**Product: 96-well half-skirt PCR plate**

A single-use plate of 96 small reaction vessels, with a short skirt round its upper part.

**Who needs it**
- Genetics and diagnostics labs that fill plates by hand or robot, seal them, spin them and run them in thermal cyclers.
- Soft plates warp when hot, so seals leak and grippers drop them.

**Must fit**
- Grid: 8 x 12 wells at 9 mm pitch, centred (ANSI/SLAS 4).
- Cycler pockets for 0.2 mL tubes: 6.0 mm wide at the block's top face, 17° included taper, tubes reaching 11 mm down. The surround is level with that face.
- Heated lids: sealing face 20.5 to 21.1 mm above the well tips.
- Grippers and lids: outside 122.5 to 124.5 by 80.5 to 82.3 mm. Robot decks use an adapter.
- Strip caps for 5.5 mm mouths, or film.

**Targets**
- Reactions up to 100 µL, visible from the side; at least 300 µL to the brim.
- Heat crosses the well wall in about 1 s.
- Sealing faces in one plane within 0.2 mm. Liquid must not creep between wells.
- Lifts out of the block by hand with 40 N or less.
- Mass 35 g or less; ten stacked plates 140 mm or less.
- Corner A1 recognisable by eye and touch; room on top for printed row and column marks.

**Loads and environment**
- Heated lid: 200 N at 105 °C, some 30 cycles between 55 and 95 °C.
- Heat sealer: 630 N for 6 s, wells supported.
- Caps: 30 N each. Film peel: 20 N.
- Gripper: 25 N on 20 mm pads.
- Centrifuge: 2,250 g, wells supported.
- Freezer: -80 °C.
- Surfaces that touch the sample must not bind DNA or enzymes.

**Business**
- 2,000,000 plates a year.
- Factory cost below EUR 1.00 a plate.
- We mould, thermoform, extrude, weld and print plastic labware in clean rooms, and run automated assembly. Suppliers do machining, stamping, blow moulding and rubber.

# The design

**Two jobs that want two plastics**

The brief pulls in two directions. The wells must be thin, so that heat crosses them in about a second, and must not bind DNA or enzymes. The grid must be stiff and flat under a lid at 105 °C.

Polypropylene (PP) suits the wells. The cheapest plate would be all PP, in one shot, but it grows too much. The outer columns sit 49.5 mm from the centre. From 20 to 95 °C, PP at about 150 millionths per kelvin moves them 0.56 mm, while an aluminium block moves 0.09 mm. Polycarbonate (PC) at 65 millionths moves 0.24 mm, so the mismatch with the block falls from 0.47 to 0.16 mm. PC also stays stiff at 105 °C. I choose a clear PC frame carrying PP wells.

**Getting 96 wells into the frame**

Two million plates a year means 192 million wells. Pressing in loose wells would need that many insertions, and the EUR 1.00 aim leaves only about a cent a well for everything. I mould the wells directly into holes in the frame, all 96 in one shot.

A PP sheet linking the wells would need fewer gates. But PP shrinks about 1.5%, so over the 99 mm between the end columns the sheet would pull in by some 1.5 mm against a finished frame and dish it. Separate wells keep that shrinkage inside a 7.7 mm ring. The price is a hot tip for every well, which this volume can carry.

**How deep the skirt goes**

The surround is level with the block's top face, 11 mm above the tips, so a full-depth skirt would land on it before the cones seat. With no skirt at all, the deck is too weak. At the 40 N lift-out limit, each end carries 20 N on a lever of about 34 mm, or 680 N·mm. A section through a column of wells leaves about 30 mm of deck. At 1.8 mm thick that gives 42 MPa, with more at the holes' edges, too close to PC's yield of about 60 MPa.

A 7.5 mm skirt along both long sides raises the section's stiffness about nineteenfold, to roughly 280 mm⁴, and drops the stress to about 13.5 MPa. The skirt's foot then sits 12.65 mm above the tips, 1.65 mm clear of the block. A 100 µL reaction fills the well to about 9.5 mm, so it shows below the skirt.

The skirt is 1.8 mm thick. A gripper squeezing 25 N at the foot on a 20 mm pad, 5.7 mm below the deck, bends it to 13 MPa; a 1 mm wall would see 43 MPa. The deck is also 1.8 mm, for an even wall in the mould. A 3 mm deck would add about 9 g and break the mass limit.

The outside is 123.2 x 81.7 mm at the foot, with 1° of draft. Corner A1 is rounded at 2 mm and the other three are cut by 3.8 mm, which can be seen and felt.

**The well**

The outside follows the pocket: 6.0 mm at 11 mm up, with a 17° cone below. The cone wall is 0.25 mm. Heat takes roughly thickness squared over diffusivity, 0.25² / 0.1 = 0.6 s; a 0.5 mm wall would take 2.5 s. The thin wall runs 9.7 mm up, where the well holds about 104 µL. Above that the wall thickens to about 0.43 mm in the barrel, which stiffens the mouth for caps. The well holds about 330 µL to the level of the deck.

Each well is gated at its tip, so the melt rises as a ring. That keeps the core pin centred and leaves no weld line in the cone. A 0.5 mm tip would fill more easily, but heat would take 2.5 s to cross it, and a small reaction lies mostly on the tip. So the tip is 0.3 mm thick. It has a recess 1 mm wide and 0.1 mm deep for the gate's scar, because the plate stands on its tips, and a flat floor above the recess keeps the wall round it even. At the gate itself 0.2 mm is left.

The hardest push on one well is a cap, at 30 N. If all of it reached the smallest ring of cone wall, about 2.3 mm² near the tip, the stress would be 13 MPa, against some 30 MPa for PP at room temperature. On a bare bench the push would come up through the tip instead, and 30 N on the 0.94 mm² round the recess is 32 MPa, too much. Nor may caps be pressed on in the cycler's block: at a friction of 0.3 each cone would then need 10 N to free it, or some 960 N for all 96. So caps are pressed on in a rack whose top fits inside the skirt and carries the deck, with 7.5 mm holes in which the cones hang free, and the bag's label says so. The push then goes from the rim straight into the deck, 30 N on about 15 mm², or 2 MPa. The sealer's 630 N is only 6.6 N a well. In tapered pockets, though, it would lock the cones too: at a friction of 0.3 all 96 would need some 211 N to free them, and about 229 N after a spin, which presses a 31 g plate down with 684 N. So the sealer's nest and the centrifuge's adapter must bear the wells without gripping the cones, and the shape of their pockets has to be worked out before release.

**Holding PP in a plastic it does not bond to**

Shape has to hold the well. A 7.7 mm rim sits above the deck and a 7.1 mm shoulder below it, on a hole of 6.3 to 6.4 mm. Peeling film pulls on eight wells at a time, 20 / 8 = 2.5 N each, and the shoulder resists. Spinning loads the shoulder too: a 20 g frame at 2,250 g presses with 441 N, or 4.6 N a well. On about 10 mm² of shoulder root that is under 0.5 MPa.

The neck shrinks about 0.05 mm a side away from its hole, so with plain flat collars only friction would keep the well central. I put a bead 0.2 mm high under the rim, with a 30° outer flank, and a countersink over the shoulder. The rim shrinks onto the bead and the shortening neck pulls the shoulder into its countersink, which centres the well and closes the gap. I estimate 20 N of grip at first, still to be tested, and PP will relax. So four keys, about 0.2 mm deep, stop the well from turning. They point diagonally, where the deck between the holes is widest.

The rims stand 0.6 mm above the deck and 1.3 mm apart. Each gives the film its own flat ring, about 0.5 mm wide, and the gaps stop liquid from creeping across. The 5.5 mm mouth has a small lead-in for caps and pipette tips.

**What the two moulds ask for**

The frame is a straight-pull injection moulding. Its seats widen downwards and the keyways open below. One central gate sits in a 0.3 mm dimple, and ejectors push under the deck. Four tapered holes near the corners locate the frame in the second mould, which shuts on an 8.7 mm ring round each well. These rings are sunk 0.05 mm in the top face. Rim and shoulder edges have 5° of draft. Stripper pins press on the deck, mostly between wells, to free the plate from its cores.

The order is: mould the frame, move it to the second mould, mould the wells, strip the plate, print the margins, leak-test, check flatness, stack and bag. There are no bought parts in the plate. Plates nest cone in mouth at a step of 10.9 mm, so stacking lugs aren't needed.

**Check against the brief**

- Grid: met, 9 mm pitch, centred.
- Cycler pockets: met, 6.0 mm and 17°; the skirt clears the block by 1.65 mm.
- Sealing height: met, 20.75 mm, within 20.5 to 21.1 mm.
- Outside: met, 123.2 x 81.7 mm at the foot and about 122.9 x 81.4 mm at the top, within 122.5 to 124.5 by 80.5 to 82.3 mm. It is smaller than a full plate base, hence the adapter.
- Caps and film: mouth met, 5.5 mm; cap fit to be tested.
- Volume and view: met, about 330 µL to the deck and more to the brim, where 300 µL is asked; 100 µL shows below the skirt.
- Heat in 1 s: met by these sums, 0.6 s on the cone and 0.3² / 0.1 = 0.9 s at the tip. A moulding trial has to show that the wells still fill past the 0.2 mm at the gate, and the price may be a higher injection pressure.
- Sample contact: PP is the only plastic of the plate that the sample touches; binding of DNA and enzymes to be tested.
- Flatness within 0.2 mm: to be tested.
- Creep between wells: separate rims and beads are there to stop it; to be tested.
- Lift-out at 40 N: met by the sums below, one end at a time with a lifting strip. The cones lock in their pockets. After 200 N of lid force they need 29 N at a friction of 0.2, but 67 N at 0.3. The pocket fixes the angle, so I can't open it. A gripper's squeeze won't free a stuck plate; it must be lifted under the skirt's ends, where the 1.65 mm gap takes nails or a thin tool, not fingertips. So every case of plates holds a strip of stainless steel, 120 x 20 x 1.2 mm, with rounded edges. It slides 8 mm under one end of the skirt, rests its tip on the block and is raised by its outer end. The plate then turns about the far column, 111 mm from the strip, while the cones pull at 49.5 mm on average: 67 x 49.5 / 111 = 30 N at the skirt. Held 100 mm from its tip, the strip asks 30 x 8 / 100 = 2.4 N of the hand. The other end follows in the same way. The frame feels about 950 N·mm, or 13.5 x 950 / 680 = 19 MPa. The model doesn't show the strip, which is still to be tried in each cycler, and to be costed.
- Mass: met, about 31 g (20 g of PC, 11 g of PP) of the 35 g allowed.
- Stack of ten: met, 20.75 + 9 x 10.9 = 119 mm, under 140 mm.
- A1 corner and print room: met, a 2 mm round against three 3.8 mm cuts, and flat margins outside the rims of about 7.6 mm at the ends and 4.9 mm along the sides.
- Lid, sealer, caps, peel and gripper: worked stresses are low with the cones supported, or for caps the deck: the lid's 200 / 96 = 2.1 N a well puts 0.9 MPa on the smallest ring of cone wall and the sealer 2.9 MPa, caps put 2 MPa on the deck, peel about 0.25 MPa on the shoulder root and the gripper 13 MPa on the skirt; on a bare bench a 30 N cap is too much for the tip. Hot creep and uneven loading are to be tested, and the capping rack is to be made, tried and costed.
- Centrifuge: to be tested in its adapter.
- Freezer: to be tested; PP is brittle at -80 °C.
- Cost: not costed. Moulding the wells in place, straight-pull tools and thin walls serve it.

Two things to watch on first shots: sink at the rim and shoulder, which are fed through the thin cone and get little packing, and gate stubs longer than the 0.1 mm recess, which would make the plate rock.

design.py (build123d, millimetres) builds the pieces and their assembly, and ends with product, the parts list, where each made piece names the folder of its shop programs. Its other words: bodies: what moves as one, the first standing still; joins: how the copies of a body hold; order: each copy with the way it comes from, and how far; carries: the load of its use; yearly: how many are made in a year; spec: the ratings, loads, sizes and flows of such a product.

FILE: design.py
"""96-well half-skirt PCR plate: thin PP wells moulded into a rigid PC frame."""
from math import cos, radians, sin, tan

from build123d import *


# Plate; it stands on the tips of its wells
PITCH, COLUMNS, ROWS = 9, 12, 8
HEIGHT = 20.75  # standard profile
RIM_H = 0.6  # above the deck

# Frame
LENGTH, WIDTH = 123.2, 81.7  # at the skirt's foot; an SBS plate's size above its flange
SKIRT_H = 7.5
WALL = 1.8  # deck and skirt; the depth of the locating holes
DRAFT = 1
CORNER_CUT = 3.8  # at A12, H1 and H12
CORNER_R = 2  # at A1
EDGE_R = 0.5
ROOT_R = 0.5  # between deck and skirt
INSIDE_R = 1  # the skirt's inside corners
LOCATOR_X, LOCATOR_Y = 57, 36  # tapered holes that locate the frame for the second shot
LOCATOR_D, LOCATOR_LOW_D = 3.4, 2.5
DIMPLE_D, DIMPLE_DEPTH, GATE_D = 2.8, 0.3, 1.2

# Each well's seat. PP does not bond to PC: the rim shrinks onto a bead, and keyways stop the neck from turning
SEAT_D, SEAT_LOW_D = 6.3, 6.4  # at the top of the deck and at the countersink
SEAT_EDGE = 0.15  # breaks its upper edge
SINK_H = 0.25  # countersink at its lower edge, which centres the shoulder
BEAD_D, BEAD_TOP_D, BEAD_H = 7.5, 6.8, 0.2  # under the rim
KEYS, KEY_W, KEY_DEPTH, KEY_H = 4, 0.5, 0.25, 1.2  # open below

# Marks of the moulds' pins
MARK_DEPTH = 0.05
LAND_D = 8.7  # the second mould shuts on this ring round each well
MARK_PITCH = 2 * PITCH
STRIPPER_D = 1.5  # on the deck
EJECTOR_D, EJECTOR_EDGE_Y = 2, 36.6  # under it
END_EJECTOR_D, END_EJECTOR_Y = 3, 32

# Well; the cone is that of a 0.2 mL PCR tube: 6.0 across, 17 degrees over the last 11
CONE_D, CONE_ANGLE, CONE_H = 6, 17, 11
CONE_WALL = 0.25  # up to the level of 100 microlitres
TIP_WALL = 0.3  # round the gate's recess, under a flat floor
RECESS_D, RECESS_DEPTH, TIP_GATE_D = 1, 0.1, 0.6  # keeps the gate's scar off the bench
BARREL_D = 6.3
RIM_D, RIM_R = 7.7, 0.4
MOUTH_D = 5.5  # takes 0.2 mL strip caps
BORE_LOW_D = 5.1  # where the bore meets the cone
LEAD_IN_W, LEAD_IN_H = 0.15, 0.5
SHOULDER_D, SHOULDER_H, SHOULDER_ROOT_H = 7.1, 0.2, 0.25  # locks the well under the deck
COLLAR_DRAFT = 5  # on the edges of rim and shoulder

# In use
WEIGHT, LID_FORCE = 0.3, 200  # newtons
SLEEVE = 10  # plates in a stack; they nest cone in mouth
ON_PP, ON_BLOCK = 0.3, 0.2  # the cones' friction

DECK_Z = HEIGHT - RIM_H
LAND_Z = DECK_Z - MARK_DEPTH
UNDER_Z = DECK_Z - WALL
FOOT_Z = DECK_Z - SKIRT_H
NECK_H = LAND_Z - UNDER_Z
NECK_Z = UNDER_Z + NECK_H / 2
DEPTH = HEIGHT - TIP_WALL
SECTION = Plane.XZ.shift_origin((0, 0, -NECK_Z))  # through a well, with heights from its tip
UP = (Align.CENTER, Align.CENTER, Align.MIN)
FILM = COLUMNS * PITCH  # the length that is sealed
WELLS = [((column - (COLUMNS - 1) / 2) * PITCH, ((ROWS - 1) / 2 - row) * PITCH)
         for row in range(ROWS) for column in range(COLUMNS)]  # A1, A2 ... H12


def outline(inset=0):
    """The skirt's plan: round at A1, cut at the other three corners."""
    a1 = (-LENGTH, WIDTH)
    with BuildSketch() as plan:
        Rectangle(LENGTH - 2 * inset, WIDTH - 2 * inset)
        chamfer(plan.vertices().sort_by_distance(a1)[1:], CORNER_CUT - inset * (2 - 2 ** 0.5))
        if inset:
            fillet(plan.vertices(), INSIDE_R)
        else:
            fillet(plan.vertices().sort_by_distance(a1)[0], CORNER_R)
    return plan.sketch


def seat():
    """The ring of deck that a well is moulded round, out to the edge of its land. Its origin is the well's."""
    with BuildPart() as ring:
        with BuildSketch(SECTION):
            Polygon((SEAT_LOW_D / 2, UNDER_Z + SINK_H), (SHOULDER_D / 2, UNDER_Z),  # countersink
                    (LAND_D / 2, UNDER_Z), (LAND_D / 2, LAND_Z),  # land
                    (BEAD_D / 2, LAND_Z), (BEAD_TOP_D / 2, LAND_Z + BEAD_H),  # bead
                    (SEAT_D / 2 + SEAT_EDGE, LAND_Z + BEAD_H), (SEAT_D / 2, LAND_Z), align=None)
        revolve(axis=Axis.Z)
        with BuildSketch(Plane.XY.offset(-NECK_H / 2)):
            with PolarLocations(SEAT_D / 2, KEYS, start_angle=45):
                Rectangle(2 * KEY_DEPTH, KEY_W)
        extrude(amount=KEY_H, taper=DRAFT, mode=Mode.SUBTRACT)
    return ring.part


def make_frame():
    foot, under, deck = (Plane.XY.offset(z) for z in (FOOT_Z, UNDER_Z, DECK_Z))
    ring = seat()
    with BuildPart() as frame:
        # Deck and skirt
        extrude(foot * outline(), SKIRT_H, taper=DRAFT)
        fillet(frame.edges().group_by(Axis.Z)[-1], EDGE_R)
        extrude(foot * outline(WALL), SKIRT_H - WALL, taper=DRAFT, mode=Mode.SUBTRACT)
        fillet(frame.faces().filter_by(Plane.XY).sort_by(Axis.Z)[1].edges(), ROOT_R)

        # Stripper marks on top
        with BuildSketch(deck):
            with GridLocations(MARK_PITCH, MARK_PITCH, COLUMNS // 2, ROWS // 2):
                Circle(STRIPPER_D / 2)
            with GridLocations(COLUMNS * PITCH, MARK_PITCH, 2, 3):
                Circle(STRIPPER_D / 2)
        extrude(amount=-MARK_DEPTH, mode=Mode.SUBTRACT)

        # Ejector marks underneath
        with BuildSketch(under):
            with GridLocations(MARK_PITCH, MARK_PITCH, 5, 3):
                Circle(EJECTOR_D / 2)
            with GridLocations(MARK_PITCH, 2 * EJECTOR_EDGE_Y, 7, 2):
                Circle(EJECTOR_D / 2)
            with GridLocations(2 * LOCATOR_X, END_EJECTOR_Y, 2, 3):
                Circle(END_EJECTOR_D / 2)
        extrude(amount=MARK_DEPTH, mode=Mode.SUBTRACT)

        # Dimple round the gate's stub
        with BuildSketch(deck):
            Circle(DIMPLE_D / 2)
            Circle(GATE_D / 2, mode=Mode.SUBTRACT)
        extrude(amount=-DIMPLE_DEPTH, mode=Mode.SUBTRACT)

        # Locating holes
        with Locations(under), GridLocations(2 * LOCATOR_X, 2 * LOCATOR_Y, 2, 2):
            Cone(LOCATOR_LOW_D / 2, LOCATOR_D / 2, WALL, align=UP, mode=Mode.SUBTRACT)

        # Well seats
        with Locations((0, 0, NECK_Z)), Locations(WELLS):
            Hole(LAND_D / 2)
            add(ring)
    return frame.part


def vessel():
    """A well with the groove for its seat still filled. Its origin is the middle of its neck."""
    half, lean = radians(CONE_ANGLE / 2), tan(radians(COLLAR_DRAFT))
    apex = CONE_H - CONE_D / 2 / tan(half)
    inner_apex = apex + CONE_WALL / sin(half)
    rim_edge = (RIM_D / 2 - (HEIGHT - LAND_Z) * lean, HEIGHT)

    def tip_edge(apex_z, bottom_z):
        """Where a round tip that ends at bottom_z runs into its cone."""
        radius = (bottom_z - apex_z) * sin(half) / (1 - sin(half))
        return radius * cos(half), bottom_z + radius * (1 - sin(half))

    outer_tip, inner_tip = tip_edge(apex, 0), tip_edge(inner_apex, TIP_WALL)
    with BuildPart() as body:
        with BuildSketch(SECTION) as section:
            with BuildLine():
                Polyline((RECESS_D / 2, TIP_WALL), (0, TIP_WALL),  # flat floor
                         (0, RECESS_DEPTH), (TIP_GATE_D / 2, RECESS_DEPTH), (RECESS_D / 2, 0))
                TangentArc(outer_tip, (RECESS_D / 2, 0), tangent=(-sin(half), -cos(half)))
                Polyline(
                    outer_tip, (CONE_D / 2, CONE_H), (BARREL_D / 2, UNDER_Z - SHOULDER_ROOT_H),  # cone, barrel
                    (SHOULDER_D / 2 - SHOULDER_H * lean, UNDER_Z - SHOULDER_H), (SHOULDER_D / 2, UNDER_Z),
                    (RIM_D / 2, NECK_Z), (RIM_D / 2, LAND_Z), rim_edge,  # within the deck, rim
                    (MOUTH_D / 2 + LEAD_IN_W, HEIGHT), (MOUTH_D / 2, HEIGHT - LEAD_IN_H),  # mouth
                    (BORE_LOW_D / 2, inner_apex + BORE_LOW_D / 2 / tan(half)), inner_tip)  # bore
                TangentArc(inner_tip, (RECESS_D / 2, TIP_WALL), tangent=(-sin(half), -cos(half)))
            make_face()
            fillet(section.vertices().sort_by_distance(rim_edge)[0], RIM_R)
        revolve(axis=Axis.Z)
    return body.part


def make_well():
    """Holds 330 microlitres to the level of the deck. One even wall runs up barrel and neck, and over the bead."""
    with BuildPart() as well:
        add(vessel())
        add(seat(), mode=Mode.SUBTRACT)
    return well.part


def release(push, friction):
    """The pull that frees the self-locking cones from tapers into which they were pushed."""
    slope = tan(radians(CONE_ANGLE / 2))
    return push * (friction - slope) / (friction + slope)


if __name__ == "__main__":
    frame, well = make_frame(), make_well()
    assembly = Compound(children=[
        Location() * frame,  # Frame-1
        *[Location((x, y, NECK_Z)) * well for x, y in WELLS],  # Well
    ])

wells = [f"Well-{n + 1}" for n in range(len(WELLS))]
by_skirt = {"grip": "Frame-1", "at": [0, -WIDTH / 2, FOOT_Z + SKIRT_H / 2], "from": 0}
under_skirt = {**by_skirt, "at": [(LENGTH - WALL) / 2, 0, FOOT_Z]}
at_mouth = {"grip": "Well-1", "at": [*WELLS[0], HEIGHT], "hold": "Frame-1", "from": 0}
off_stack = round(WEIGHT + release(SLEEVE * WEIGHT, ON_PP), 1)
off_block = round(WEIGHT + release(LID_FORCE, ON_BLOCK))
product = {
    "name": "96-well half-skirt PCR plate",
    "yearly": 2000000,
    "pieces": {
        "Frame": {"folder": "frame", "material": "PC", "finish": "clear"},
        "Well": {"folder": "well", "material": "PP medical", "finish": "clear"},
    },
    "bodies": {"plate": ["Frame-1", *wells]},
    "joins": [[copy, "Frame-1", "overmould"] for copy in wells],
    # The wells have no way in: they are moulded in their holes, all in one shot
    "order": [{"put": ["Frame-1"]}, {"put": wells, "from": [0, 0, 1], "travel": HEIGHT}],
    "carries": [{"on": wells, "newtons": 630}],  # a heat sealer's platen; its nest, not the floor, bears the cones
    "spec": {
        "size": [LENGTH, WIDTH, HEIGHT],
        "mates": [["Frame-1", "SBS top"], ["Frame-1", "pitch 9"], ["Well-1", "tube 0.2"]],
        "wetted": wells, "meets": ["water", "ethanol"], "range_c": [-80, 105],
        "rcf": 2250,  # in a PCR plate adapter, which bears the cones
        "acts": [  # the plate is closed with film or with caps
            {"act": "lift", "mate": "plate stack", **by_skirt, "to": 15, "by": ["taper friction", "weight"],
             "curve": [[0, off_stack], [0.5, WEIGHT], [15, WEIGHT]], "source": "worked"},
            {"act": "pipette into a well", "mate": "tip 200", **at_mouth, "to": DEPTH, "by": ["the well's bottom"],
             "curve": [[0, 0], [DEPTH - 0.1, 0], [DEPTH, 0.5]], "source": "guessed"},
            {"act": "rub down with a paddle", "mate": "paddle", **at_mouth, "to": FILM, "by": ["friction"],
             "curve": [[0, 0], [4, 20], [FILM, 20]], "source": "guessed"},
            {"act": "strip cap", "mate": "0.2 mL strip cap", **at_mouth, "to": 3, "by": ["the cap's plug in the mouth"],
             "curve": [[0, 0], [LEAD_IN_H, 20], [2.5, 15], [3, 30]], "source": "usual value"},
            {"act": "plate grip", "mate": "robot gripper", **by_skirt, "to": 15, "by": ["weight"],
             "curve": [[0, 0], [0.5, 15], [15, 15]], "source": "usual value"},  # the jaws' squeeze during the lift
            {"act": "plate in nest", "mate": "tube 0.2 hole", **by_skirt, "to": CONE_H, "by": ["taper friction"],
             "curve": [[0, -WEIGHT], [CONE_H - 0.5, -WEIGHT], [CONE_H, 3]], "source": "usual value"},
            {"act": "heated lid clamp", "mate": "heated lid", **at_mouth, "to": 0.5, "by": ["the block under the cones"],
             "curve": [[0, 0], [0.5, LID_FORCE]], "source": "usual value"},
            {"act": "take out of the block", "mate": "tube 0.2 hole", **under_skirt, "to": CONE_H,
             "by": ["taper friction", "weight"],
             "curve": [[0, off_block], [0.5, WEIGHT], [CONE_H, WEIGHT]], "source": "worked"},
            {"act": "seal peel", "mate": "adhesive film", **at_mouth, "to": FILM, "by": ["adhesive"],
             "curve": [[0, 0], [4, 12], [FILM - 4, 12], [FILM, 0]], "source": "usual value"},
        ],
    },
}
